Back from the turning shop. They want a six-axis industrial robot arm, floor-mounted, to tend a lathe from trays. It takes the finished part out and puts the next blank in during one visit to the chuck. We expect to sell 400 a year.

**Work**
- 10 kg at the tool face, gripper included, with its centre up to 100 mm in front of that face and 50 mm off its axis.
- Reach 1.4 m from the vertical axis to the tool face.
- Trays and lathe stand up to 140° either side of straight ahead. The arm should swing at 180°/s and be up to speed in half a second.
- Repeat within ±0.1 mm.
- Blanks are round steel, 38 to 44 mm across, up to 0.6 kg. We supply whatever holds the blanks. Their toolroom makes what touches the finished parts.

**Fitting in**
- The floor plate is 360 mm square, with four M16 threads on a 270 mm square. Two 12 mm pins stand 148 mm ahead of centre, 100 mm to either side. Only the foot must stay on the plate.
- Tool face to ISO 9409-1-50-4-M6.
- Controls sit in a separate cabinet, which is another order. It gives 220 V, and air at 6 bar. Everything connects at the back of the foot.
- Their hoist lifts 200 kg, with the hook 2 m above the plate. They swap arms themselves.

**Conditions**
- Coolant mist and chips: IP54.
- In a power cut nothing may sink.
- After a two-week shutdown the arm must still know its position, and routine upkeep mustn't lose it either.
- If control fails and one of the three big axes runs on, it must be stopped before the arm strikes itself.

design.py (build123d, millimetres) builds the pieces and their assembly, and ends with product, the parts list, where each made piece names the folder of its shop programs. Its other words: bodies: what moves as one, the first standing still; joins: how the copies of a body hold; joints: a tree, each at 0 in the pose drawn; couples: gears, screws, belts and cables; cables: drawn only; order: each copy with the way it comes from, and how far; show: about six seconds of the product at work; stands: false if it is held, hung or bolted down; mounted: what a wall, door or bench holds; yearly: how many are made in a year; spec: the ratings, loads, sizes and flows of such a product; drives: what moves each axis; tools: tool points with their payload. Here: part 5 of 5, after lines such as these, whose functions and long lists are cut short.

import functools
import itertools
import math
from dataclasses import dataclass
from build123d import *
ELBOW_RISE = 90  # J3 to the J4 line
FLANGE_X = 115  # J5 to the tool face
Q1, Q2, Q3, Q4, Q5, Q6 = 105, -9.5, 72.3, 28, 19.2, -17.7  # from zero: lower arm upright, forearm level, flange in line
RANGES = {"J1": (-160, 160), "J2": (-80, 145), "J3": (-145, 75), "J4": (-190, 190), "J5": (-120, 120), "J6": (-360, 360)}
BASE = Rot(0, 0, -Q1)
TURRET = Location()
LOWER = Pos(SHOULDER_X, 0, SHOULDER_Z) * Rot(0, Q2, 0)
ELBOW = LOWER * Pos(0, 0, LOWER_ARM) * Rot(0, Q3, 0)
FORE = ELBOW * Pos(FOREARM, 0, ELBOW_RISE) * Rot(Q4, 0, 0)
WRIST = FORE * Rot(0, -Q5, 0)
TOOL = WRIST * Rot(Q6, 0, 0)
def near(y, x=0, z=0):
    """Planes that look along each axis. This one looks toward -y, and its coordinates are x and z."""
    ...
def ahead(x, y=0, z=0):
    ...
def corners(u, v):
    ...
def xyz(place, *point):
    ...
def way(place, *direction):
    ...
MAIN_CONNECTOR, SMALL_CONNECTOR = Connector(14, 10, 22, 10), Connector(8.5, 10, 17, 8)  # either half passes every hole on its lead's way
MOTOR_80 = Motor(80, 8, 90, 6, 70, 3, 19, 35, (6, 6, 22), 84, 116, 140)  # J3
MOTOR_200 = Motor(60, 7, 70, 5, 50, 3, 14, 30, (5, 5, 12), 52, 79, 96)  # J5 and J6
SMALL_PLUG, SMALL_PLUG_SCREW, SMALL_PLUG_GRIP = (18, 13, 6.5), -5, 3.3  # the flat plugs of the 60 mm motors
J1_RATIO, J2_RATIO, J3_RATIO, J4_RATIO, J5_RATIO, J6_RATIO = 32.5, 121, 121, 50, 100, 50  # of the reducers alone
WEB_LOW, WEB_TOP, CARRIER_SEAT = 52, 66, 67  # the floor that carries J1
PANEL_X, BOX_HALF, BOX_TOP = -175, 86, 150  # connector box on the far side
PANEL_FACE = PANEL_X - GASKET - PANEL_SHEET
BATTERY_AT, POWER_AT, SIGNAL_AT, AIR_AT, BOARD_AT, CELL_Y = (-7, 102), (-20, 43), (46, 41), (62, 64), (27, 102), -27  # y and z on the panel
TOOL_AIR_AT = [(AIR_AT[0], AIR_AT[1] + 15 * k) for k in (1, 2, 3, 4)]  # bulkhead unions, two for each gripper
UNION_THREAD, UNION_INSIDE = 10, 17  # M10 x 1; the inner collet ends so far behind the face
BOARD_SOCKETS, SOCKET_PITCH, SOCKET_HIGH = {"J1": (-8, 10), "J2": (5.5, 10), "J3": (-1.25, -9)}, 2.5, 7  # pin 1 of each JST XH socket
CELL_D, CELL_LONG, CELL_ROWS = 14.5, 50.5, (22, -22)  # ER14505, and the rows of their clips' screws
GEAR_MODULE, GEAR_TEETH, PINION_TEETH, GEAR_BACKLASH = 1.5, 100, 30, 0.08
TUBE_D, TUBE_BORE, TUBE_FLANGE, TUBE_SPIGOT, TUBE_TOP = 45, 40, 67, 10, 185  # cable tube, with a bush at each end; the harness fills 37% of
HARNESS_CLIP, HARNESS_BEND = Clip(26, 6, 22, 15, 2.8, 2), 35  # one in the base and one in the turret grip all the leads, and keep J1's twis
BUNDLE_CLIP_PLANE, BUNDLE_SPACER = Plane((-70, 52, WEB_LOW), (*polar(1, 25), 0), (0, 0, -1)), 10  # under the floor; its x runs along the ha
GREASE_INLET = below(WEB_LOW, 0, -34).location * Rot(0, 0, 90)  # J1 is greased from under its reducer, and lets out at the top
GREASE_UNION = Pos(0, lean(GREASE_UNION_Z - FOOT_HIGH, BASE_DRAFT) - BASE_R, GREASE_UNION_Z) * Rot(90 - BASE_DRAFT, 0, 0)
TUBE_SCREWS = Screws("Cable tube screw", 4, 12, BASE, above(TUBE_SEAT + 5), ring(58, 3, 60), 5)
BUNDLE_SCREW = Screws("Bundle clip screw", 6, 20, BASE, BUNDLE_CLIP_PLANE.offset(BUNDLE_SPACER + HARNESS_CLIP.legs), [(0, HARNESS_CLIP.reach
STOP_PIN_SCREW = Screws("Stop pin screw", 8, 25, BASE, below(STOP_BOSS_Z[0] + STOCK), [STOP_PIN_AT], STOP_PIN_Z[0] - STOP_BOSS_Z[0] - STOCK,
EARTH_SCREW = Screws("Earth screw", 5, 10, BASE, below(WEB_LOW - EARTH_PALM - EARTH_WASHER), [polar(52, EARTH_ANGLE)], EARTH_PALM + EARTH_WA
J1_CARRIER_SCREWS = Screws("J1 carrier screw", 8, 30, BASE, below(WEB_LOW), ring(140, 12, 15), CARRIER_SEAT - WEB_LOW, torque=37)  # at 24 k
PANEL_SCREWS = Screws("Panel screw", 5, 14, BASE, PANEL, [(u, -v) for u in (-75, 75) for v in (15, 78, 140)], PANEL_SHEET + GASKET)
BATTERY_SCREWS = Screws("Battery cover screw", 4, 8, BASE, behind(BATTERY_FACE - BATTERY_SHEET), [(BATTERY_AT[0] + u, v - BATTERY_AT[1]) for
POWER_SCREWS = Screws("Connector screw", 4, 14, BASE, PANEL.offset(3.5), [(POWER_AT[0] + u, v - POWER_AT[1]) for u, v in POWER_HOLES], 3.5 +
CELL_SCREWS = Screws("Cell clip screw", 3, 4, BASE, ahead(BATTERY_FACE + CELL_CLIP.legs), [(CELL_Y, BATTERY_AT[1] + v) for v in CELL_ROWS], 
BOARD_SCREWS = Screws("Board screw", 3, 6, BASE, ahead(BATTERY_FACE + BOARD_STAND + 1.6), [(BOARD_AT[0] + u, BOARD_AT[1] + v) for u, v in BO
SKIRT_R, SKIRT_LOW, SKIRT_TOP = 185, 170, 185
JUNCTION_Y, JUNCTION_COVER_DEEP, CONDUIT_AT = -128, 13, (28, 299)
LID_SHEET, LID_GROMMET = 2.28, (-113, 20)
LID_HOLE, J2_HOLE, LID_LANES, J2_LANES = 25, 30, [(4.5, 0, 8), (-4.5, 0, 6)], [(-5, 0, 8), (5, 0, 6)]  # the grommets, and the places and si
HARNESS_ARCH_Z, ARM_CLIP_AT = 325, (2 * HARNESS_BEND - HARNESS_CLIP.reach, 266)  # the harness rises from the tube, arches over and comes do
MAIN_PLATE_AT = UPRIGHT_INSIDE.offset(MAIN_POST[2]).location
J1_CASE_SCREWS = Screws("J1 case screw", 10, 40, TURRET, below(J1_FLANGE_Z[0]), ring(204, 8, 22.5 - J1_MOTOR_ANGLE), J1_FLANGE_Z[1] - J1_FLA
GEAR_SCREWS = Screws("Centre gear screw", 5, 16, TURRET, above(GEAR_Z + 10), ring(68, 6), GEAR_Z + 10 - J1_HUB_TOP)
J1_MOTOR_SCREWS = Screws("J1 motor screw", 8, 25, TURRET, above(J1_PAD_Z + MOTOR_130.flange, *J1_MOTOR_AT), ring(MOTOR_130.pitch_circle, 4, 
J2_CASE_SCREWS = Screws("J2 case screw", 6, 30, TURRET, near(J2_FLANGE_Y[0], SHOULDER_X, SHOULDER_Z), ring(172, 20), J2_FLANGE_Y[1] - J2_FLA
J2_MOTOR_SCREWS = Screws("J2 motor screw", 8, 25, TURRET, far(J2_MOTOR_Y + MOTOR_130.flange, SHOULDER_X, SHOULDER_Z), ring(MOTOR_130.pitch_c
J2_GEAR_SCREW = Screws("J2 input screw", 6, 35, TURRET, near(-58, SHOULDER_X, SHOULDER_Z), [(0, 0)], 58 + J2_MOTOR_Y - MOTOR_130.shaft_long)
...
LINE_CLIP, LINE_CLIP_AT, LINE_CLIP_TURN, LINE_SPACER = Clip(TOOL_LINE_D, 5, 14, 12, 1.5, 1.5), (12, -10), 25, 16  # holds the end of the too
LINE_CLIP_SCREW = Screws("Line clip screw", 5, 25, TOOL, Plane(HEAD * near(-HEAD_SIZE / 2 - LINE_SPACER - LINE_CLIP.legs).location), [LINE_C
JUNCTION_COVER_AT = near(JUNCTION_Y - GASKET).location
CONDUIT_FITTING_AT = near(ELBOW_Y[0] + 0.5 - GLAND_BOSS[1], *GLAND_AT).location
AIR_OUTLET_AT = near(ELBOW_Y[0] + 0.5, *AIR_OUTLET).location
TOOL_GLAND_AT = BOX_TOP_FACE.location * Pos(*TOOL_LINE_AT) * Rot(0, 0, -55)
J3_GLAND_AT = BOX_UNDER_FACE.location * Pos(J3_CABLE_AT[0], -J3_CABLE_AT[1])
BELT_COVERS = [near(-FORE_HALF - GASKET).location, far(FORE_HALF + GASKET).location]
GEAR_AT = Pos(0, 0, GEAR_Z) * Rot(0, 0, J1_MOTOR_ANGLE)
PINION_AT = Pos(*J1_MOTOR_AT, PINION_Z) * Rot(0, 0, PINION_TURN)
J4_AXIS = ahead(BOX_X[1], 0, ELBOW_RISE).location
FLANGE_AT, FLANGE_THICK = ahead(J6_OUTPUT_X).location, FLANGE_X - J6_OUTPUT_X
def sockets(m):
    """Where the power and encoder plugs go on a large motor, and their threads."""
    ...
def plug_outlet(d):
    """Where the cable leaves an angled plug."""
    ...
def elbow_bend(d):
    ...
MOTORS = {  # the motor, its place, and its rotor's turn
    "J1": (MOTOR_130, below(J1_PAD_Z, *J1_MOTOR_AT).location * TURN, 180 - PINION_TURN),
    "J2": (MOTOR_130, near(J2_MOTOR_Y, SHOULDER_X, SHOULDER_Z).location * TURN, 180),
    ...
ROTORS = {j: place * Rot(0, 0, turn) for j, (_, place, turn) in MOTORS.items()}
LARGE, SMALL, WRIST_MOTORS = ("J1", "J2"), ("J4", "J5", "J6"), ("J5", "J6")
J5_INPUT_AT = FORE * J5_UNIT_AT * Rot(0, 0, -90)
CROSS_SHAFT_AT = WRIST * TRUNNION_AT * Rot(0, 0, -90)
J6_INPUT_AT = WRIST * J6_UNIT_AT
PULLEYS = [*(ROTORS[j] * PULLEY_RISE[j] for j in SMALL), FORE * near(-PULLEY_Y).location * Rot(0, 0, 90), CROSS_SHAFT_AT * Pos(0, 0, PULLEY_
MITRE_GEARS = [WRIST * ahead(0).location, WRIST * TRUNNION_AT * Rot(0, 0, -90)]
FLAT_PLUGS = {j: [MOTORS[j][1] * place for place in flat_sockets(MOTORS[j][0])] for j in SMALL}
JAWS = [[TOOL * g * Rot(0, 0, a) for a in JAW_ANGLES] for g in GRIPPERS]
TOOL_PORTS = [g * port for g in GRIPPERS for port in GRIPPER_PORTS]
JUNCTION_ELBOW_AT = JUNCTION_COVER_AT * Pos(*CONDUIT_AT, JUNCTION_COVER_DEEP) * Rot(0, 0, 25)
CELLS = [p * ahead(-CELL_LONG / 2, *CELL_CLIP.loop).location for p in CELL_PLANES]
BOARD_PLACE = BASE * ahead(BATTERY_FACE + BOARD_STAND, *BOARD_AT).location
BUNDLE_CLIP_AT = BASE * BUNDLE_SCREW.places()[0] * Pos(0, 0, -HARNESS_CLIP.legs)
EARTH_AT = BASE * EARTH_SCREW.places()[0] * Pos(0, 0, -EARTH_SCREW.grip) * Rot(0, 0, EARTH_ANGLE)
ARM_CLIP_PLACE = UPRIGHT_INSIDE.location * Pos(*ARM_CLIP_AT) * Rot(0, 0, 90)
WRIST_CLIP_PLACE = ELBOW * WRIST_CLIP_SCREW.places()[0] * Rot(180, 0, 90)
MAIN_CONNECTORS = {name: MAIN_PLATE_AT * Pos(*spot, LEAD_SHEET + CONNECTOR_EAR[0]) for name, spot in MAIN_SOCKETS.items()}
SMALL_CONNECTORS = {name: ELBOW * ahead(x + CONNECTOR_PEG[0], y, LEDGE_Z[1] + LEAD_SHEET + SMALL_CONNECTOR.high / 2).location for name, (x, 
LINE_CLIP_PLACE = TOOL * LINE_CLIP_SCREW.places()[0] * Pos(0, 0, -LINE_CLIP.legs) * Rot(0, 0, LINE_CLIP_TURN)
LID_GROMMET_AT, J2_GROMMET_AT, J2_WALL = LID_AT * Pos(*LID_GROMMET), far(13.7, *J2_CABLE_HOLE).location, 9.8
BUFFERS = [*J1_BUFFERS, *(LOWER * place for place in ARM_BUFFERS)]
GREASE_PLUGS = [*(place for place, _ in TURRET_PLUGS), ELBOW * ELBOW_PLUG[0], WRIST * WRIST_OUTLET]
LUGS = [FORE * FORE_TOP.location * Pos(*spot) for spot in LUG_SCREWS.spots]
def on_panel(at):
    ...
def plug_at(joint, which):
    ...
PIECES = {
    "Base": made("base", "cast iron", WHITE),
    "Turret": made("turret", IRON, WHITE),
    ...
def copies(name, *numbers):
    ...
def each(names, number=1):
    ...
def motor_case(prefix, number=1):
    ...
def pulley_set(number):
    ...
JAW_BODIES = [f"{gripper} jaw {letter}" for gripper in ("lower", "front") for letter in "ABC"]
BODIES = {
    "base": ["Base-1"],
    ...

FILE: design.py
JOINS = [
    ["Cable tube seal-1", "Turret-1", "press"],
    ["J4 seal-1", "J4 ring-1", "press"],
    ["Cable liner-1", "J4 hub-1", "glue"],
    ["Lid grommet-1", "Turret lid-1", "snap"],
    ["J2 grommet-1", "Turret-1", "snap"],
    *([f"Cable tie-{k}", f"Line lug-{k}", "tie"] for k in (1, 2, 3)),
    ["Bulkhead grommet-1", "Elbow housing-1", "snap"],
    ["Neck bung-1", "Forearm-1", "press"],
    *([f"Cable tube bush-{k}", "Cable tube-1", "press"] for k in (1, 2)),
    ["J1 V-ring-1", "Base-1", "press"],
    *([f"Main lead socket-{k}", other, "snap"] for k in range(1, 5) for other in ("Main lead plate-1", f"Main lead plug-{k}")),
    *([f"Lead socket-{k}", other, "snap"] for k in range(1, 7) for other in ("Lead plate-1", f"Lead plug-{k}")),
    ["Cross shaft circlip-1", "Cross shaft-1", "snap"],
    *([f"Liner bush-{k}", "Cable liner-1", "press"] for k in (1, 2)),
    ["Cross shaft seal-1", "Trunnion-1", "press"],
    ["Drive tube bearing inner-1", "Drive tube-1", "press"],  # the other ring of each bearing slides in or on its seat
    ["Trunnion bearing outer-1", "Forearm-1", "press"],
    *([f"Cross shaft bearing inner-{k}", "Cross shaft-1", "press"] for k in (1, 2)),
    *([f"{j} input bearing inner-1", f"{j} input shaft-1", "press"] for j in WRIST_MOTORS),
    *([f"Pilot bearing inner-{k}", f"{j} input shaft-1", "press"] for k, j in enumerate(WRIST_MOTORS, 1)),
    ["Trunnion bearing inner-1", "Trunnion-1", "glue"],  # these two find their places as the screws are tightened; retaining compound then keeps them from creeping
    ["J6 input bearing outer-1", "Wrist body-1", "glue"],
    ["Flange dowel-1", "Tool flange-1", "press"],  # m6 pins in H7 holes; they and the shaft seals are drawn at nominal size
    ["Head dowel-1", "Tool stem-1", "press"],
    *([f"Conduit cuff-{k}", "Conduit-1", "press"] for k in (1, 2)),
    *([f"Saddle clamp-{k}", f"Conduit cuff-{k}", "clamp"] for k in (1, 2)),
    ["Conduit band-1", "Conduit fitting-1", "clamp"],
    *([f"Cell clip-{k}", f"Encoder cell-{k}", "clamp"] for k in (1, 2)),
]

X, Y, Z, DOWN, BACK, NEAR = (1, 0, 0), (0, 1, 0), (0, 0, 1), (0, 0, -1), (-1, 0, 0), (0, -1, 0)
AXES = {
    "J1": ("base", "turret", Pos(0, 0, SKIRT_LOW), Z, Q1),
    "J2": ("turret", "lower arm", LOWER, Y, Q2),
    "J3": ("lower arm", "elbow", ELBOW, Y, Q3),
    "J4": ("elbow", "forearm", ELBOW * J4_AXIS, Z, Q4),
    "J5": ("forearm", "wrist", FORE, (0, -1, 0), Q5),
    "J6": ("wrist", "flange", WRIST * FLANGE_AT, Z, Q6),
}
SHAFTS = {
    "J1 input": ("turret", GEAR_AT, Z),
    "J1 rotor": ("turret", PINION_AT, Z),
    "J2 rotor": ("turret", LOWER, Y),
    "J3 rotor": ("elbow", ELBOW, Y),
    "J4 input": ("elbow", ELBOW * J4_AXIS, Z),
    "J4 rotor": ("elbow", MOTORS["J4"][1], (0, 0, -1)),
    "J5 input": ("forearm", FORE * near(J5_SEAT_Y).location, Z),
    "J5 rotor": ("forearm", MOTORS["J5"][1], Z),
    "J6 input": ("wrist", J6_INPUT_AT, Z),
    "cross shaft": ("wrist", CROSS_SHAFT_AT * Pos(0, 0, WRIST_HALF), Z),
    "J6 rotor": ("forearm", MOTORS["J6"][1], Z),
}
JOINTS = [
    *({"name": name, "type": "hinge", "on": on, "moves": moves, "at": xyz(place), "axis": way(place, *axis), "range": [round(end - angle, 1) for end in RANGES[name]]} for name, (on, moves, place, axis, angle) in AXES.items()),
    *({"name": name, "type": "hinge", "on": on, "moves": name, "at": xyz(place), "axis": way(place, *axis)} for name, (on, place, axis) in SHAFTS.items()),
    *({"name": name, "type": "slide", "on": "flange", "moves": name, "at": xyz(place, 15, 0, GRIPPER_HIGH), "axis": way(place, *X), "range": [-JAW_STROKE, JAW_STROKE]} for name, place in zip(JAW_BODIES, JAWS[0] + JAWS[1])),
]
COUPLES = [
    {"follows": "J1 input", "drive": "J1", "ratio": -J1_RATIO, "between": each("J1 reducer input, J1 reducer carrier"), "unit": True},
    {"follows": "J1 rotor", "drive": "J1 input", "ratio": -GEAR_TEETH / PINION_TEETH, "between": each("Pinion, Centre gear")},
    {"follows": "J2 rotor", "drive": "J2", "ratio": J2_RATIO, "between": each("J2 reducer input gear, J2 reducer carrier"), "unit": True},
    {"follows": "J3 rotor", "drive": "J3", "ratio": -J3_RATIO, "between": each("J3 reducer input gear, J3 reducer carrier"), "unit": True},
    {"follows": "J4 input", "drive": "J4", "ratio": -J4_RATIO, "between": each("J4 reducer input, J4 reducer output"), "unit": True},
    {"follows": "J4 rotor", "drive": "J4 input", "between": each("Pulley, Hollow pulley"), "belt": "J4 belt-1"},
    {"follows": "J5 input", "drive": "J5", "ratio": -J5_RATIO, "between": each("J5 reducer input, J5 reducer output"), "unit": True},
    {"follows": "J5 rotor", "drive": "J5 input", "between": ["Pulley-2", "Plain pulley-1"], "belt": "J5 belt-1"},
    {"follows": "J6 input", "drive": "J6", "ratio": -J6_RATIO, "between": each("J6 reducer input, J6 reducer output"), "unit": True},
    {"follows": "cross shaft", "drive": "J6 input", "ratio": -1, "between": each("Driving mitre gear, Driven mitre gear")},
    {"follows": "J6 rotor", "drive": "cross shaft", "between": ["Pulley-3", "Plain pulley-2"], "belt": "J6 belt-1"},
]


def drive(joint, prefix, number, rated, peak, speed, **more):
    return {"joint": joint, "by": each(f"{prefix} motor stator, {prefix} motor rotor", number), "rated": rated, "peak": peak, "speed": speed, "brake": True, **more}


DRIVES = [  # the reducers set the torques
    drive("J1", "Main", 1, 490, 1225, 199.5),
    drive("J2", "Main", 2, 600, 1500, 174),
    drive("J3", "J3", 1, 245, 612, 199.5),
    drive("J4", "J4", 1, 39, 98, 392),
    drive("J5", "Wrist", 1, 28, 57, 272),
    drive("J6", "Wrist", 2, 17, 39, 480, **{"with": "J5"}),
    *({"joint": name, "by": [f"Gripper body-{k // 3 + 1}", f"Gripper jaw-{k + 1}"], "rated": 75, "peak": 75, "speed": 60} for k, name in enumerate(JAW_BODIES)),  # one piston moves a gripper's three jaws together; each is listed by itself
]


def put(names, frame=TURRET, direction=Z, travel=200):
    return {"put": each(names) if isinstance(names, str) else names, "from": way(frame, *direction), "travel": travel}


def drive_in(*sets, travel=120):
    return [put(screws.names(), screws.link * screws.seat.location, Z, travel) for screws in sets]


def group(name, first, *steps):
    return {"group": name, "steps": [{"put": each(first) if isinstance(first, str) else first}, *steps]}


def fit(name, frame, direction=Z, travel=300):
    return put([f"@{name}"], frame, direction, travel)


def bearing(name, number=1):
    return each(f"{name} inner, {name} outer", number)


def motor(prefix, number=1):
    return [*motor_case(prefix, number), f"{prefix} motor rotor-{number}"]


def pulley_on(k, direction=Z):
    place, (pulley, key, screw) = PULLEYS[k - 1], pulley_set(k)
    return [put([key], place, X, 40), put([pulley], place, direction, 40), put([screw], place, X, 40)]


def mitre_gear_on(k, name):
    place = MITRE_GEARS[k - 1]
    return [*(put([copy], place, DOWN, 60) for copy in (f"Gear shim-{k}", f"{name} mitre gear-1", f"Gear washer-{k}")), *drive_in(MITRE_SCREWS[k - 1]), put([f"Hub set screw-{k + 1}"], place, X, 60)]


def flat_plugs_on(joint):
    numbers, place = [2 * SMALL.index(joint) + k for k in (1, 2)], FLAT_PLUGS[joint][0]
    return [put(copies(name, *numbers), place, Z, 60) for name in ("Flat plug", "Flat plug screw")]


def large_motor(joint, prefix, number, *more):
    place = MOTORS[joint][1]
    return group(f"{joint} motor", motor(prefix, number), put([f"{prefix} motor O-ring-{number}"], place, Z, 80), put([f"{prefix} motor key-{number}"], ROTORS[joint], X, 80), *more)


def belt_motor(joint, prefix, number, plate, screws, pulley, *more):
    place = MOTORS[joint][1]
    return group(f"{joint} motor", motor(prefix, number), put([plate], place, Z, 60), *drive_in(screws), *pulley_on(pulley), *more)


def flat_unit(joint, number, screws, *more):
    """A wrist reducer with its input shaft. The wave generator, which comes loose, is screwed to the shaft; then each bearing is pressed on by its inner ring,
    with the shaft's other end on the anvil. The finished shaft slides into the unit, so no press force passes through the reducer."""
    place = J5_INPUT_AT if joint == "J5" else J6_INPUT_AT
    return [
        group(
            f"{joint} shaft", f"{joint} input shaft",
            put(f"{joint} reducer input", place, Z, 40), *drive_in(screws), put(bearing(f"{joint} input bearing"), place, DOWN, 60), put(bearing("Pilot bearing", number), place, Z, 40),
        ),
        group(f"{joint} reducer", f"{joint} reducer housing, {joint} reducer output", fit(f"{joint} shaft", place, DOWN, 60), *more),
    ]


def buffers_in(*numbers):
    return [put([f"Stop buffer-{k}"], BUFFERS[k - 1], Z, 20) for k in numbers]


def plug_in(joint, prefix, number):
    return put(each(f"{prefix} power plug, {prefix} encoder plug", number), MOTORS[joint][1], X, 20)


ORDER = [
    {"put": ["Base-1"]},
    put("Cable tube O-ring"), put("Cable tube"), *drive_in(TUBE_SCREWS), put("J1 carrier O-ring"), put("Cable tube bush"), put(["Cable tube bush-2"], direction=DOWN),
    put("Stop pin"), *drive_in(STOP_PIN_SCREW), put("J1 V-ring"),
    group("J1 reducer", "J1 reducer case, J1 reducer carrier, J1 reducer input", put("J1 case O-ring"), put("Centre gear"), *drive_in(GEAR_SCREWS)),
    group("turret", "Turret", put("Cable tube seal", direction=DOWN), *buffers_in(1, 2), fit("J1 reducer", TURRET, DOWN), *drive_in(J1_CASE_SCREWS), put([*copies("Eye bolt", 1, 2), "Top eye bolt-1"]), put("J2 grommet", direction=Y)),
    fit("turret", TURRET), *drive_in(J1_CARRIER_SCREWS),
    put("Bundle spacer, Earth terminal, Grease elbow", direction=DOWN), put("Bundle clip, Earth washer", direction=DOWN), *drive_in(BUNDLE_SCREW, EARTH_SCREW), put("Grease union", BASE * GREASE_UNION, Z, 60),
    large_motor("J1", "Main", 1, put("Pinion", direction=DOWN), put("Pinion set screw", PINION_AT, X, 80)),
    fit("J1 motor", TURRET, Z, 450), *drive_in(J1_MOTOR_SCREWS, travel=400), plug_in("J1", "Main", 1),
    group("J2 reducer", "J2 reducer case, J2 reducer carrier, J2 reducer input gear", put("J2 case O-ring", direction=Y)),
    fit("J2 reducer", TURRET, NEAR), *drive_in(J2_CASE_SCREWS),
    large_motor("J2", "Main", 2), fit("J2 motor", TURRET, Y), *drive_in(J2_MOTOR_SCREWS, J2_GEAR_SCREW, travel=220), plug_in("J2", "Main", 2),
    {"put": ["Harness clip-1"], "path": [[0, -8, 0], [-50, 0, 0], [0, -200, 0]]}, *drive_in(ARM_CLIP_SCREW, travel=200), put(copies("Main lead post", 1, 2), MAIN_PLATE_AT),
    group("main lead plate", "Main lead plate", put(copies("Main lead socket", 1, 2, 3, 4), MAIN_PLATE_AT, DOWN, 40)),
    fit("main lead plate", TURRET, NEAR), *drive_in(MAIN_PLATE_SCREWS), put(copies("Main lead plug", 1, 2, 3, 4), MAIN_PLATE_AT, Z, 100),
    group("lower arm", "Lower arm", put(copies("Hub O-ring", 1, 2), direction=Y), *buffers_in(3, 4, 5, 6), put("J2 grease nipple", LOWER * J2_NIPPLE, Z, 40), put("Grease nipple", direction=NEAR)),
    fit("lower arm", TURRET, NEAR), *drive_in(SHOULDER_SCREWS),
    group("J3 reducer", "J3 reducer case, J3 reducer carrier, J3 reducer input gear", put("J3 case O-ring", direction=Y)),
    large_motor("J3", "J3", 1),
    group("J4 reducer", "J4 reducer housing, J4 reducer output, J4 reducer input", put("Drive tube", ELBOW, BACK), *drive_in(DRIVE_TUBE_SCREWS, travel=180), put("Drive tube guard", ELBOW, BACK), *drive_in(GUARD_SCREWS, travel=180)),
    group("J4 ring", "J4 ring", put("J4 seal", ELBOW, X)),
    group("J4 hub", "J4 hub", put("Cable liner", ELBOW, BACK, 260), put(["Liner bush-2"], ELBOW, X, 40)),
    belt_motor("J4", "J4", 1, "J4 motor plate-1", J4_MOTOR_SCREWS, 1),
    group("lead plate", "Lead plate", put(copies("Lead socket", *range(1, 7)), ELBOW, Z, 40), put(copies("Lead plug", *range(1, 7)), ELBOW, X, 40)),
    group("forearm", "Forearm", put("Neck bung", FORE, BACK), put(bearing("Trunnion bearing"), FORE, Y, 40)),
    group(
        "elbow", "Elbow housing",
        fit("J3 reducer", TURRET, NEAR), *drive_in(J3_CASE_SCREWS), fit("J3 motor", TURRET, Y), *drive_in(J3_MOTOR_SCREWS, J3_GEAR_SCREW, travel=200), plug_in("J3", "J3", 1),
        put("Bulkhead grommet", ELBOW, BACK), fit("J4 reducer", ELBOW, X), fit("J4 ring", ELBOW, X), *drive_in(J4_RING_SCREWS),
        put(bearing("Drive tube bearing"), ELBOW, BACK), put("Hollow pulley", ELBOW, BACK), put("Hub set screw", ELBOW), put("Access plug", ELBOW),
        fit("J4 motor", ELBOW, BACK), *drive_in(J4_PLATE_SCREWS), *flat_plugs_on("J4"), {"put": ["J4 belt-1"], "in_place": "wound"},  # looped over the flanged pulley, then slid on to the plain one
        fit("J4 hub", ELBOW, X), *drive_in(J4_HUB_SCREWS), put("Liner bush", ELBOW, BACK, 60),
        fit("lead plate", ELBOW, Z, 60), put("Wrist clip", ELBOW, Z, 60), *drive_in(HATCH_PLATE_SCREW, WRIST_CLIP_SCREW),
        put(["Conduit fitting-1", "Air fitting-2"], direction=NEAR), put("Conduit band", direction=NEAR), put("Tool line elbow", ELBOW * TOOL_GLAND_AT), put("J3 cable gland", ELBOW * J3_GLAND_AT),
        fit("forearm", ELBOW, X),
        *({"put": [name], "path": [[25 * v for v in way(FORE, *X)], [80 * v for v in way(FORE, 0, *spot)]]} for name, spot in zip(FORE_SCREWS.names(), FORE_SCREWS.spots)),
    ),
    fit("elbow", TURRET, Y), *drive_in(ELBOW_SCREWS),
    *flat_unit("J5", 1, J5_WAVE_SCREWS, put("J5 bearing cap", FORE, NEAR, 60), *drive_in(CAP_SCREWS)),
    *flat_unit("J6", 2, J6_WAVE_SCREWS, *mitre_gear_on(1, "Driven")),
    group("cross shaft", "Cross shaft", put(bearing("Cross shaft bearing"), WRIST, NEAR)),
    group(
        "trunnion", "Trunnion",
        put("Trunnion O-ring", WRIST, NEAR), fit("cross shaft", WRIST, NEAR), put(bearing("Cross shaft bearing", 2), WRIST, Y), put("Cross shaft circlip", WRIST, Y), put("Cross shaft seal", WRIST, Y),
        *mitre_gear_on(2, "Driving"),
    ),
    belt_motor("J5", "Wrist", 1, "Wrist motor plate-1", J5_MOTOR_SCREWS, 2, *flat_plugs_on("J5")),
    belt_motor("J6", "Wrist", 2, "Wrist motor plate-2", J6_MOTOR_SCREWS, 3, *flat_plugs_on("J6")),
    put("Wrist body", FORE, X), fit("J5 reducer", FORE, NEAR), *drive_in(J5_UNIT_SCREWS, J5_OUTPUT_SCREWS),
    put("J6 case O-ring", WRIST, X), fit("J6 reducer", WRIST, X), *drive_in(J6_UNIT_SCREWS), put(["Grease nipple-2"], WRIST, Z, 60),
    fit("trunnion", FORE, Y), *drive_in(TRUNNION_SCREWS), *pulley_on(4), *pulley_on(5),
    fit("J5 motor", FORE, NEAR), fit("J6 motor", FORE, Y), *drive_in(J5_PLATE_SCREWS, J6_PLATE_SCREWS),
    {"put": each("J5 belt, J6 belt"), "in_place": "wound"},  # looped over the flanged pulleys, then slid on to the plain ones with the motors slid in
    *(put([f"Belt {part}-{k}"], FORE * place, Z, 60) for k, place in enumerate(BELT_COVERS, 1) for part in ("gasket", "cover")), *drive_in(NEAR_COVER_SCREWS, FAR_COVER_SCREWS, travel=60),
    group("tool flange", "Tool flange", put("Flange dowel", TOOL, X)), group("tool stem", "Tool stem", put("Head dowel", TOOL, X)),  # the dowels are pressed in on the bench, not against J6's bearing
    fit("tool flange", TOOL, X), *drive_in(J6_OUTPUT_SCREWS),
    *(group(f"gripper {k + 1}", [f"Gripper body-{k + 1}", *copies("Gripper jaw", *range(3 * k + 1, 3 * k + 4))], put(copies("Gripper fitting", 2 * k + 1, 2 * k + 2), TOOL * TOOL_PORTS[2 * k], Z, 40)) for k in (0, 1)),
    fit("tool stem", TOOL, X), *drive_in(STEM_SCREWS), put("Tool head", TOOL, X), *drive_in(HEAD_SCREW),
    fit("gripper 1", TOOL * GRIPPERS[0], Z, 80), fit("gripper 2", TOOL * GRIPPERS[1], Z, 80), *drive_in(*GRIPPER_SCREWS), put(copies("Finger", 1, 2, 3), TOOL * GRIPPERS[0], Z, 80), *drive_in(*FINGER_SCREWS),
    put("Line spacer", LINE_CLIP_PLACE, Z, 60), put("Line clip", LINE_CLIP_PLACE, Z, 60), *drive_in(LINE_CLIP_SCREW),
    put("Elbow gasket", ELBOW, BACK), put("Elbow cover", ELBOW, BACK), put("Hatch gasket", ELBOW), put("Elbow hatch", ELBOW), *drive_in(ELBOW_COVER_SCREWS, HATCH_SCREWS),
    group("conduit", "Conduit", *(put([f"Conduit cuff-{k}"], LOWER, Z, 420) for k in (1, 2))),
    fit("conduit", TURRET, NEAR), put(copies("Saddle clamp", 1, 2), direction=NEAR), *drive_in(SADDLE_SCREWS), put("Harness plate", direction=NEAR), *drive_in(PLATE_SCREWS),
    put(copies("Line lug", 1, 2, 3), FORE * FORE_TOP.location), *drive_in(LUG_SCREWS), {"put": copies("Cable tie", 1, 2, 3), "in_place": "tied"},
    *(put([f"Grease plug-{k + 1}"], place, Z, 40) for k, place in enumerate(GREASE_PLUGS)),
    put("Junction gasket", direction=NEAR), put("Junction cover", direction=NEAR), *drive_in(JUNCTION_SCREWS), put("Conduit elbow", direction=NEAR),
    group("lid", "Turret lid", put("Lid grommet")), put("Lid gasket", TURRET, Z, 8), fit("lid", TURRET, Z, 8), *drive_in(LID_SCREWS),
    group(
        "battery pack", "Battery cover", put(copies("Cell clip", 1, 2), BASE, X), *drive_in(CELL_SCREWS), put(copies("Encoder cell", 1, 2), BASE, NEAR),
        put(copies("Standoff", 1, 2), BASE, X), put("Battery board", BASE, X), *drive_in(BOARD_SCREWS),
    ),
    group(
        "panel", "Connector panel",
        put("Power connector, Encoder connector, Air fitting", BASE, BACK), *drive_in(POWER_SCREWS), put(["Lock nut-1", *copies("Connector nut", 1, 2, 3, 4)], BASE, X), put(copies("Tool air union", 1, 2, 3, 4), BASE, BACK),
    ),
    put("Panel gasket", BASE, BACK), fit("panel", BASE, BACK), *drive_in(PANEL_SCREWS), put("Battery gasket", BASE, BACK), fit("battery pack", BASE, BACK), *drive_in(BATTERY_SCREWS),
]


def point(body, frame, at, heading):
    return [[body, xyz(frame, *at), way(frame, *heading)]]


def cable(d, *legs, finish="black rubber"):
    return {"d": d, "finish": finish, "through": [p for points in legs for p in points]}


def along(body, places, lane):
    return [p for place in places for p in point(body, place, (*lane, 0), Z)]


def backward(points):
    return [[body, at, [-v for v in heading]] for body, at, heading in reversed(points)]


def curved(body, frame, start, spots, end):
    """From one run of points to another, curving freely through the spots."""
    line = [Vector(start[-1][1]), *((frame * Pos(spot)).position for spot in spots), Vector(end[0][1])]
    headings = [(b - a) * (c - b).length ** 2 + (c - b) * (b - a).length ** 2 for a, b, c in zip(line, line[1:], line[2:])]
    return start + [p for at, heading in zip(line[1:], headings) for p in point(body, Location(), at, heading)] + end

def course(line, radius, across, twist=0):
    """Places along a bundle that is bent to a radius at each corner of a line. Their z runs along it, and their x starts toward across and twists evenly."""
    heading = (line[1] - line[0]).normalized()
    places = [Plane(line[0], across - heading * heading.dot(across), heading).location]
    for before, corner, after in zip(line, line[1:], line[2:]):
        old, new = (corner - before).normalized(), (after - corner).normalized()
        angle, axis = old.get_angle(new), old.cross(new).normalized()
        start = corner - old * radius * math.tan(math.radians(angle / 2))
        straight, centre, steps = start - places[-1].position, start + axis.cross(old) * radius, round(angle / 30) or 1
        first = Pos(straight) * places[-1]
        places += [Pos(centre) * Location((0, 0, 0), axis, angle * k / steps) * Pos(-centre) * first for k in range(straight.length < 4, steps + 1)]
    places.append(Pos(line[-1] - places[-1].position) * places[-1])
    runs = [0, *itertools.accumulate((b.position - a.position).length for a, b in zip(places, places[1:]))]
    return [place * Rot(0, 0, twist * run / runs[-1]) for place, run in zip(places, runs)]


def spots_in(frame, *spots):
    return [(frame * Pos(spot)).position for spot in spots]


def in_clip(place, clip, *runs):
    """Points on the middle line of a clip's loop, so far from the middle of its band."""
    return spots_in(place, *((run, *clip.loop) for run in runs))


def lanes_through(bodies, places, lane, count, clips):
    """A lead's lane in a twisting bundle: the first count places belong to the first body, and it runs on straight through a clip at each end."""
    return along(bodies[0], [places[0] * Pos(0, 0, -clips[0]), *places[:count]], lane) + along(bodies[1], [*places[count:], places[-1] * Pos(0, 0, clips[1])], lane)


def through_j1(name):
    """From the panel, and between the two clips up the cable tube."""
    _, lane, (x, y, z), spots = LEADS[name]
    start = point("base", BASE, (x, y, z), DOWN if name == "tool" else X)
    return curved("base", BASE, start, spots, lanes_through(("base", "turret"), J1_COURSE, lane, sum(p.position.Z < TUBE_TOP for p in J1_COURSE), (HARNESS_CLIP.wide,) * 2))


def into_socket_end(body, place, c):
    return point(body, place, (0, 0, -c.socket), Z)


def from_plug_end(body, place, c):
    return point(body, place, (0, 0, c.plug), Z)


def into_plug(joint, which, body="turret"):
    return point(body, plug_at(joint, which) * plug_outlet(sockets(MOTORS[joint][0])[which][1]).location, (0, 0, 0), DOWN)


def main_leads(name, grommet, wall, lanes, *over):
    """The lead from the panel to its socket behind the junction cover, and the motor's own lead from the plug there."""
    (joint, kind), place = name.split(), MAIN_CONNECTORS[name]
    which, (before, after) = kind == "encoder", IN_TURRET[name]
    u, v, d = lanes[which]
    gripped = point("turret", grommet, (u, v, -2), Z) + point("turret", grommet, (u, v, wall + 2), Z)
    return [
        cable(d, curved("turret", TURRET, through_j1(name), before, into_socket_end("turret", place, MAIN_CONNECTOR))),
        cable(d, curved("turret", TURRET, from_plug_end("turret", place, MAIN_CONNECTOR), after, gripped), *(point("turret", TURRET, spot, (0, 1, 0.3)) for spot in over), into_plug(joint, which)),
    ]


def to_conduit(name, **finish):
    d, lane = LEADS[name][:2]
    return cable(d, through_j1(name), along("turret", CONDUIT_COURSE[2:], lane), **finish)


def from_conduit(name, end, **finish):
    (u, v), spots = IN_ELBOW[name]
    start = point("elbow", ELBOW * CONDUIT_FITTING_AT, (u, v, FITTING_HIGH), DOWN) + point("elbow", ELBOW * CONDUIT_FITTING_AT, (u, v, -4), DOWN)
    return cable(LEADS[name][0], curved("elbow", ELBOW, start, spots, end), **finish)


def from_hatch(name, end):
    return curved("elbow", ELBOW, from_plug_end("elbow", SMALL_CONNECTORS[name], SMALL_CONNECTOR), FROM_HATCH[name], end)


def to_j3(name, side, which):
    """Past the end of the J4 motor, down through the gland and round to the motor."""
    x, y = J3_CABLE_AT[0], J3_CABLE_AT[1] + side
    plug = (ELBOW.inverse() * plug_at("J3", which) * plug_outlet(sockets(MOTOR_80)[which][1]).location).position
    return cable(
        6, from_hatch(name, point("elbow", ELBOW, (x, y, BOX_Z[0] + 12), DOWN)), point("elbow", ELBOW, (x, y, BOX_Z[0] - 20), DOWN),
        point("elbow", ELBOW, (108, y + 4, -72), (-0.65, 0, -0.75)), point("elbow", ELBOW, (30, (y + plug.Y) / 2, -104), BACK), point("elbow", ELBOW, (plug.X, plug.Y, -42), Z), into_plug("J3", which, "elbow"),
    )


def into_flat_plug(joint, which, body):
    return point(body, FLAT_PLUGS[joint][which], (SMALL_PLUG[0] / 2, 0, SMALL_PLUG[2] / 2), BACK)


def to_wrist(name, u, v):
    """From the plug under the hatch, through the clip, the bulkhead and the liner to the neck's bung; u and v are its hole there."""
    joint, kind = name.split()
    which, place, close = kind == "encoder", MOTORS[joint][1], 2.5 / WRIST_LANES[0][0]
    twisting = backward(lanes_through(("forearm", "elbow"), J4_COURSE, (close * u, -close * v), 1, (0, WRIST_CLIP.wide))[2:])
    beside = MOTOR_200.square / 2 + SMALL_PLUG[2] / 2, (13 - MOTOR_200.stator, -54)[which]  # between the motors and the wall
    return cable(
        5, from_hatch(name, twisting), *(point("forearm", FORE, (x, u, v), X) for x in BUNG_X),
        point("forearm", place, (-30 if joint == "J6" else J6_MOTOR_X - J5_MOTOR_X - 30, *beside), X), *[point("forearm", place, (-20, *beside), X)] * which, into_flat_plug(joint, which, "forearm"),
    )


def elbow_mouth(body, place, d):
    return point(body, place, (elbow_bend(d), 0, elbow_bend(d)), X)


def into_socket(name, pin):
    u, v = BOARD_SOCKETS[name]
    return point("base", BOARD_PLACE, (u + pin * SOCKET_PITCH, v, 1.6 + SOCKET_HIGH), DOWN)


def cell_lead(cell, name, pin):
    """The plus lead leaves the end of the cell toward the board, the minus lead the other end."""
    (x, y, z), out = (cell * Pos(0, 0, CELL_LONG / 2)).position, -1 if pin else 1
    along = point("base", BASE, (x + 16 + 3 * pin, y + (-CELL_LONG / 2 if pin else CELL_LONG / 2 + 14), z), Y)
    return cable(1.3, point("base", BASE, (x, y + out * CELL_LONG / 2, z), (0, out, 0)), along, into_socket(name, pin))


def backup_lead(pin):
    """Its loop lets the battery cover come out with the cells and the board."""
    y, x = SIGNAL_AT[0] + pin * SOCKET_PITCH - 1, PANEL_X + 23 + 2 * pin
    loop = point("base", BASE, (x, 20, 64), NEAR) + point("base", BASE, (x, -40, 71), Z) + point("base", BASE, (x, 0, 79), Y)
    return cable(1.3, point("base", BASE, (SIGNAL_BACK, y, SIGNAL_AT[1] + 10), X), loop, into_socket("J3", pin))


def switch_lead(gripper, side):
    return cable(2.5, point("flange", TOOL_LINE_END, (5.5 * side, 0, 0), Z), point("flange", TOOL * gripper, (GRIPPER_D / 2 - 2, 0, 5), BACK))


def panel_tube(at, strand):
    """It is pushed into the inner collet of its union."""
    return cable(3, point("base", BASE, (UNION_BACK - 10, *at), X), point("base", BASE, (UNION_BACK, *at), X), point("base", BASE, (BUNDLE_START[0] + strand[0], BUNDLE_START[1] + strand[1], BUNDLE_START[2]), DOWN), finish="blue plastic")


def gripper_tube(port, strand, loop):
    return cable(3, point("flange", TOOL_LINE_END, (*strand, 0), Z), point("flange", TOOL * HEAD, loop, (0, 0.5, -1)), point("flange", TOOL * port, (0, 0, 11), DOWN), point("flange", TOOL * port, (0, 0, 2), DOWN), finish="black plastic")


POWER_BACK, SIGNAL_BACK, UNION_BACK = PANEL_FACE + 14, PANEL_FACE + 12, PANEL_FACE + UNION_INSIDE
BUNDLE_START, STRANDS = (PANEL_X + 32, 52, 68), corners(1.6, 1.6)
LEADS = {  # diameter, lane between the clips of J1, start behind the panel, and the spots it passes under the base's floor
    "J1 power": (8, (2.6, 8.7), (POWER_BACK, -8, 55), [(-142, -5, 51)]),
    "J2 power": (8, (8.5, 3.3), (POWER_BACK, 6, 55), [(-97, 33, 38)]),
    "J3 power": (6, (-4.3, 9.1), (POWER_BACK, -6, 44), [(-88, 29, 22)]),
    "J4 power": (5, (-8.8, 5.9), (POWER_BACK, 5, 30), [(-136, 12, 27)]),
    "J5 power": (5, (-2.4, 4.1), (POWER_BACK, 6, 41), [(-135, 10, 40)]),
    "J6 power": (5, (-6.6, 1.4), (POWER_BACK, 7, 48), [(-133, 21, 36)]),
    "J1 encoder": (6, (5.7, -8.3), (SIGNAL_BACK, 44.5, 46), [(-118, 46, 41)]),
    "J2 encoder": (6, (9.4, -3.7), (SIGNAL_BACK, 45, 39.5), [(-101, 41, 37)]),
    "J3 encoder": (6, (2.6, -3.2), (SIGNAL_BACK, 52, 43.5), [(-116, 45, 32)]),
    "J4 encoder": (5, (-3.6, -2.9), (SIGNAL_BACK, 52.5, 34), [(-154, 53, 32)]),
    "J5 encoder": (5, (2.2, 2.2), (SIGNAL_BACK, 38, 41), [(-129, 34, 35)]),
    "J6 encoder": (5, (-10.5, -1.7), (SIGNAL_BACK, 43.5, 32.5), [(-122, 45, 18)]),
    "switch": (3, (-1.2, 0.3), (SIGNAL_BACK, 39, 37), [(-137, 39, 25)]),
    "tool": (8, (-1.3, -9), BUNDLE_START, [(-111, 53, 30)]),
    "air": (6, (-7.8, -6.5), (UNION_BACK, *AIR_AT), [(-110, 54, 19)]),
}
IN_TURRET = {  # the spots that a lead passes from the clip to its socket, and from its plug to its grommet
    "J1 power": ([(41, -3, 216), (32, -9, 215)], [(-14, -115, 231), (-44, -107, 226), (-58, -89, 220)]),
    "J1 encoder": ([(48, -16, 229), (20, -12, 222)], [(-92, -98, 232), (-110, -42, 219), (-114, -18, 219)]),
    "J2 power": ([(42, -5, 231), (31, -11, 230)], [(4, -112, 263), (-10, -104, 297), (-12, -94, 303), (-7, -48, 308), (2, -6, 348)]),
    "J2 encoder": ([(24, -19, 208), (-1, -19, 221)], [(2, -122, 266), (16, -108, 295), (22, -38, 312), (13, 3, 351)]),
}
IN_ELBOW = {  # a lead's lane in the conduit's fitting, and the spots it passes from there
    "J3 power": ((-3.5, 10), [(67, -21, 129), (55, -12, 129), (31, 36, 123)]),
    "J4 power": ((-5.5, -3), [(55, 33, 123)]),
    "J5 power": ((-8.5, 7.5), [(24, 0, 128), (38, 41, 129)]),
    "J6 power": ((-11, 2.5), [(42, 4, 119), (46, 40, 131)]),
    "J3 encoder": ((-5, -9.5), [(70, -27, 104), (39, -10, 113), (47, 80, 131)]),
    "J4 encoder": ((6, -3), [(98, 4, 116), (99, 20, 112)]),
    "J5 encoder": ((-11, -2.5), [(29, -9, 116), (28, 2, 124)]),
    "J6 encoder": ((-4.5, 4), [(59, -6, 116), (36, 28, 119)]),
    "switch": ((1, 3), [(85, -33, 112)]),
    "tool": ((2.5, -9.5), [(84, -23, 111)]),
    "air": ((3.5, 9), [(81, -10, 119), (56, -5, 122)]),
}
FROM_HATCH = {  # and those from its plug under the hatch
    "J3 power": [(109, 78, 127)],
    "J3 encoder": [(119, 89, 105)],
    "J5 power": [(100, 49, 129), (103, 43, 126)],
    "J5 encoder": [(93, 36, 131), (99, 32, 127)],
    "J6 encoder": [(101, 59, 132), (109, 45, 127)],
    "J6 power": [(100, 40, 131), (105, 33, 127)],
}
LOOP_X, LOOP_Z = 85, WEB_LOW - BUNDLE_SPACER - HARNESS_CLIP.loop[1]  # the half loop under the base's floor
J1_COURSE = course([
    *in_clip(BUNDLE_CLIP_AT, HARNESS_CLIP, HARNESS_CLIP.wide / 2, 42), *spots_in(BASE, (LOOP_X, 2 * HARNESS_BEND, LOOP_Z), (LOOP_X, 0, LOOP_Z), (0, 0, LOOP_Z)),
    *spots_in(TURRET, (0, 0, HARNESS_ARCH_Z), (2 * HARNESS_BEND, 0, HARNESS_ARCH_Z)), *in_clip(ARM_CLIP_PLACE, HARNESS_CLIP, HARNESS_CLIP.wide / 2),
], HARNESS_BEND, Vector(Z), Q1)
DIP_Z = ARM_CLIP_AT[1] - HARNESS_CLIP.wide / 2 - HARNESS_BEND  # under the turret's clip the arm's leads turn up again
CONDUIT_COURSE = course([
    J1_COURSE[-1].position, *spots_in(TURRET, (2 * HARNESS_BEND, 0, DIP_Z), (38, -64, DIP_Z), (CONDUIT_AT[0], -70, CONDUIT_AT[1])), *spots_in(JUNCTION_COVER_AT, (*CONDUIT_AT, JUNCTION_COVER_DEEP)),
], HARNESS_BEND, Plane(J1_COURSE[-1]).x_dir)
MOUTH = elbow_bend(CONDUIT_D)
CONDUIT_COURSE += course(spots_in(JUNCTION_ELBOW_AT, (0, 0, 0), (0, 0, MOUTH), (MOUTH, 0, MOUTH)), MOUTH, Plane(CONDUIT_COURSE[-1]).x_dir)[1:-1]
TURN_X, SIDE_Y = LINER_X[0] + 1 - WRIST_BEND, WRIST_LEADS_AT[0]  # the wrist's leads turn behind the pulley, and run forward beside the guard
J4_COURSE = course([
    *spots_in(FORE, (BUNG_X[0], 0, 0)), *spots_in(ELBOW, (TURN_X, 0, ELBOW_RISE), (TURN_X, SIDE_Y, ELBOW_RISE - 3.5), (35, SIDE_Y, ELBOW_RISE + 1), (114, SIDE_Y - 1, 84), (114, SIDE_Y + 2, 123)),
    *in_clip(WRIST_CLIP_PLACE, WRIST_CLIP, 24, WRIST_CLIP.wide / 2),
], WRIST_BEND, Vector(way(FORE, *Y)), Q4)
TOOL_LINE_END = LINE_CLIP_PLACE * ahead(LINE_CLIP.wide / 2 + 2, *LINE_CLIP.loop).location
CONDUIT_WAY = Vector(CONDUIT_RUN[1]) - Vector(CONDUIT_RUN[0])

# The control cabinet holds the breaker, the six servo drivers, the brake relays, the gripper valves and the stop button; the cables end at the base's panel.
#   Motor rails: 3 x 220 V from each driver, which limits current and heat, through the power connector. J1 and J2 8 A (20 A for 3 s) on 1 mm2 ETFE cores
#     and two poles a phase; J3 4.4 A (11 A) on 0.75 mm2. The drivers of the wrist are set to what its reducers bear: J4 1.3 A (3.2 A), J5 0.9 A (1.8 A)
#     and J6 1.1 A (2.4 A), on 0.75 mm2. Each motor has a lead of its own from the connector to its plug.
#   Earth: from the power connector to the base's earth screw, and on a core as thick as the phases to each motor's flange, which is screwed to a bare face of its link.
#   Brake rail: 24 V 3 A, fused in the cabinet, one relay and one pair in the motor's cable for each brake; they close without power.
#   Encoder rail: 5 V 0.15 A from each driver, with its RS-485 pair, through the encoder connector; each encoder has a lead of its own.
#   Backup rail: 3.6 V 0.6 mA from the two cells, through the battery board's diodes and fuse, to the encoder connector and on to all six encoders.
#   Tool: 6 bar from two 5/2 valves in four 3 mm tubes; 24 V 0.1 A and the jaw switches' inputs from the encoder connector in a lead beside them.
#     The 6 mm air line to the elbow is spare, and has no air until a tool needs it.
#   The stop button opens the drivers' contactor and the brake relays. There is no fan.
# The harness is made and tested on the bench, and drawn in from the base with its sockets on: those of J1 and J2 stand behind the junction cover, those of J3, J5 and J6
#   under the elbow's hatch, and J4's own flat plugs are there too. The motors' leads end in the mating plugs. To change the J4 belt, the four wrist leads are unplugged,
#   let out of their clip and drawn back through the bulkhead.
# All leads are torsion cable for 360 degrees a metre. J1's 160 degrees are taken in 650 mm between its two clips, J4's 190 in 570 mm between the clip and the neck's bung.
CABLES = [
    # base and turret
    *(cell_lead(cell, name, pin) for cell, name in zip(CELLS, ("J1", "J2")) for pin in (0, 1)),
    backup_lead(0), backup_lead(1),
    cable(3.5, point("base", BASE, (POWER_BACK, POWER_AT[0] - 26, POWER_AT[1] - 4), X), point("base", BASE, (-92, -48, 42), X), point("base", EARTH_AT, (15.75, 0, 2.4), BACK), finish="green plastic"),
    *map(panel_tube, TOOL_AIR_AT, STRANDS),
    cable(6, point("base", BASE * GREASE_UNION, (0, 0, 10 - UNION_INSIDE), DOWN), point("base", BASE * GREASE_INLET, (elbow_bend(6), 0, elbow_bend(6)), BACK), finish="white plastic"),  # J1's grease
    *main_leads("J1 power", LID_GROMMET_AT, LID_SHEET, LID_LANES),
    *main_leads("J1 encoder", LID_GROMMET_AT, LID_SHEET, LID_LANES),
    *main_leads("J2 power", J2_GROMMET_AT, J2_WALL, J2_LANES),
    *main_leads("J2 encoder", J2_GROMMET_AT, J2_WALL, J2_LANES, (18, 70, 370), (22, 112, 380)),
    # the other leads and the tubes run on in the conduit, up the lower arm to the elbow
    *(to_conduit(name) for name in IN_ELBOW if name != "air"), to_conduit("air", finish="blue plastic"),
    cable(CONDUIT_D, elbow_mouth("turret", JUNCTION_ELBOW_AT, CONDUIT_D), point("turret", TURRET, (92, -174, 322), (1, -0.1, -0.1)), point("lower arm", LOWER, (-9, -150, -88), (0.3, 0.6, 0.75)), point("lower arm", LOWER, CONDUIT_RUN[0], CONDUIT_WAY)),
    cable(CONDUIT_D, point("lower arm", LOWER, CONDUIT_RUN[2], Z), point("lower arm", LOWER, (27, -165, 602), (0.4, -0.8, 0.35)), point("elbow", ELBOW, (40, -192, 68), (0.65, 0.3, 0.7)), point("elbow", ELBOW * CONDUIT_FITTING_AT, (0, 0, FITTING_HIGH), DOWN)),
    # they end in the sockets under the hatch and in the plugs of J4, and the spare air goes to its outlet
    *(from_conduit(name, into_socket_end("elbow", place, SMALL_CONNECTOR)) for name, place in SMALL_CONNECTORS.items()),
    from_conduit("J4 power", into_flat_plug("J4", 0, "elbow")), from_conduit("J4 encoder", into_flat_plug("J4", 1, "elbow")),
    from_conduit("air", point("elbow", ELBOW * AIR_OUTLET_AT, (0, 0, -UNION_INSIDE), Z), finish="blue plastic"),
    to_j3("J3 power", -3.5, 0), to_j3("J3 encoder", 3.5, 1),
    to_wrist("J5 power", -3, 3), to_wrist("J5 encoder", 3, 3), to_wrist("J6 power", 3, -3), to_wrist("J6 encoder", -3, -3),
    # the tool's four tubes and the switches' lead run on in the thin conduit along the forearm, and a clip on the head holds its end;
    # its loops are 410 and 640 long, where the whole ranges of J4, and of J5 with J6, take 380 and 605 in bends of three diameters
    *(from_conduit(name, point("elbow", ELBOW * TOOL_GLAND_AT, (0, v, -6), Z)) for name, v in (("tool", 1.5), ("switch", -4))),
    cable(
        TOOL_LINE_D, elbow_mouth("elbow", ELBOW * TOOL_GLAND_AT, TOOL_LINE_D), point("elbow", ELBOW, (118, -127, 140), (0.3, -0.9, -0.2)), point("elbow", ELBOW, (208, -190, 105), (0.9, 0.2, -0.3)),
        point("forearm", FORE, (-380, -154, 90), (0.9, 0.3, -0.3)), *(point("forearm", lug, (0, *LINE_AT), X) for lug in LUGS), point("forearm", FORE, (20, -104, 38), (0.9, -1, -0.5)),
        point("wrist", WRIST, (45, -170, 25), (-0.2, -0.9, 0.4)), point("wrist", WRIST, (60, -288, 81), (1, -0.4, 0.9)), point("wrist", WRIST, (94, -280, 109), (0.9, 0.8, 0.6)), point("flange", TOOL * HEAD, (-27, -63, -30), (0.9, 0.6, -0.2)),
        point("flange", TOOL_LINE_END, (0, 0, -LINE_CLIP.wide - 2), Z), point("flange", TOOL_LINE_END, (0, 0, 0), Z),
    ),
    *map(gripper_tube, TOOL_PORTS, [(3, -3), (-3, -3), (-3, 3), (3, 3)], [(56, -42, -30), (47, -45, -36), (50, -60, -36), (62, -58, -33)]),
    *map(switch_lead, GRIPPERS, (-1, 1)),
]


def jaws(first, travel):
    return {name: travel for name in JAW_BODIES[first : first + 3]}


SHOW = [
    {"move": {"J2": 7, "J3": -4, "J5": 3, **jaws(0, JAW_STROKE)}, "seconds": 0.8},
    {"move": jaws(0, -JAW_STROKE), "seconds": 0.3},
    {"move": {"J2": -12, "J3": -22, "J4": -Q4, "J5": -45, "J6": -Q6}, "seconds": 0.9},
    {"move": {"J1": -95, "J2": 32, "J3": -70, "J4": 50, "J5": 30}, "seconds": 1.4},
    {"move": {"J6": 180, **jaws(3, JAW_STROKE)}, "seconds": 0.8},
    {"move": {**jaws(0, JAW_STROKE), **jaws(3, -JAW_STROKE)}, "seconds": 0.3},
    {"move": {**dict.fromkeys(AXES, 0), **jaws(0, 0), **jaws(3, 0)}, "seconds": 1.5},
]

product = {
    "name": "Six-axis machine-tending robot arm, 10 kg, 1.4 m",
    "yearly": 400,
    "pieces": PIECES,
    "bodies": BODIES,
    "joins": JOINS,
    "joints": JOINTS,
    "couples": COUPLES,
    "drives": DRIVES,
    "tools": [{"on": "Tool flange-1", "at": xyz(TOOL, FLANGE_X, 0, 0), "payload_kg": 10}],
    "cables": CABLES,
    "order": ORDER,
    "show": SHOW,
    "stands": False,
    "mounted": ["Base-1"],
    "spec": {
        "grams": 172000,
        "volts": 220,
        "mates": [["Tool flange-1", "PCD 50"], ["Base-1", "holes 270"]],
        "flows": [{"of": "air", "bar": 6, "in": xyz(on_panel(at), 0, 0, 8), "out": xyz(TOOL * port, 0, 0, -3), "bore": 2} for at, port in zip(TOOL_AIR_AT, TOOL_PORTS)],
    },
}
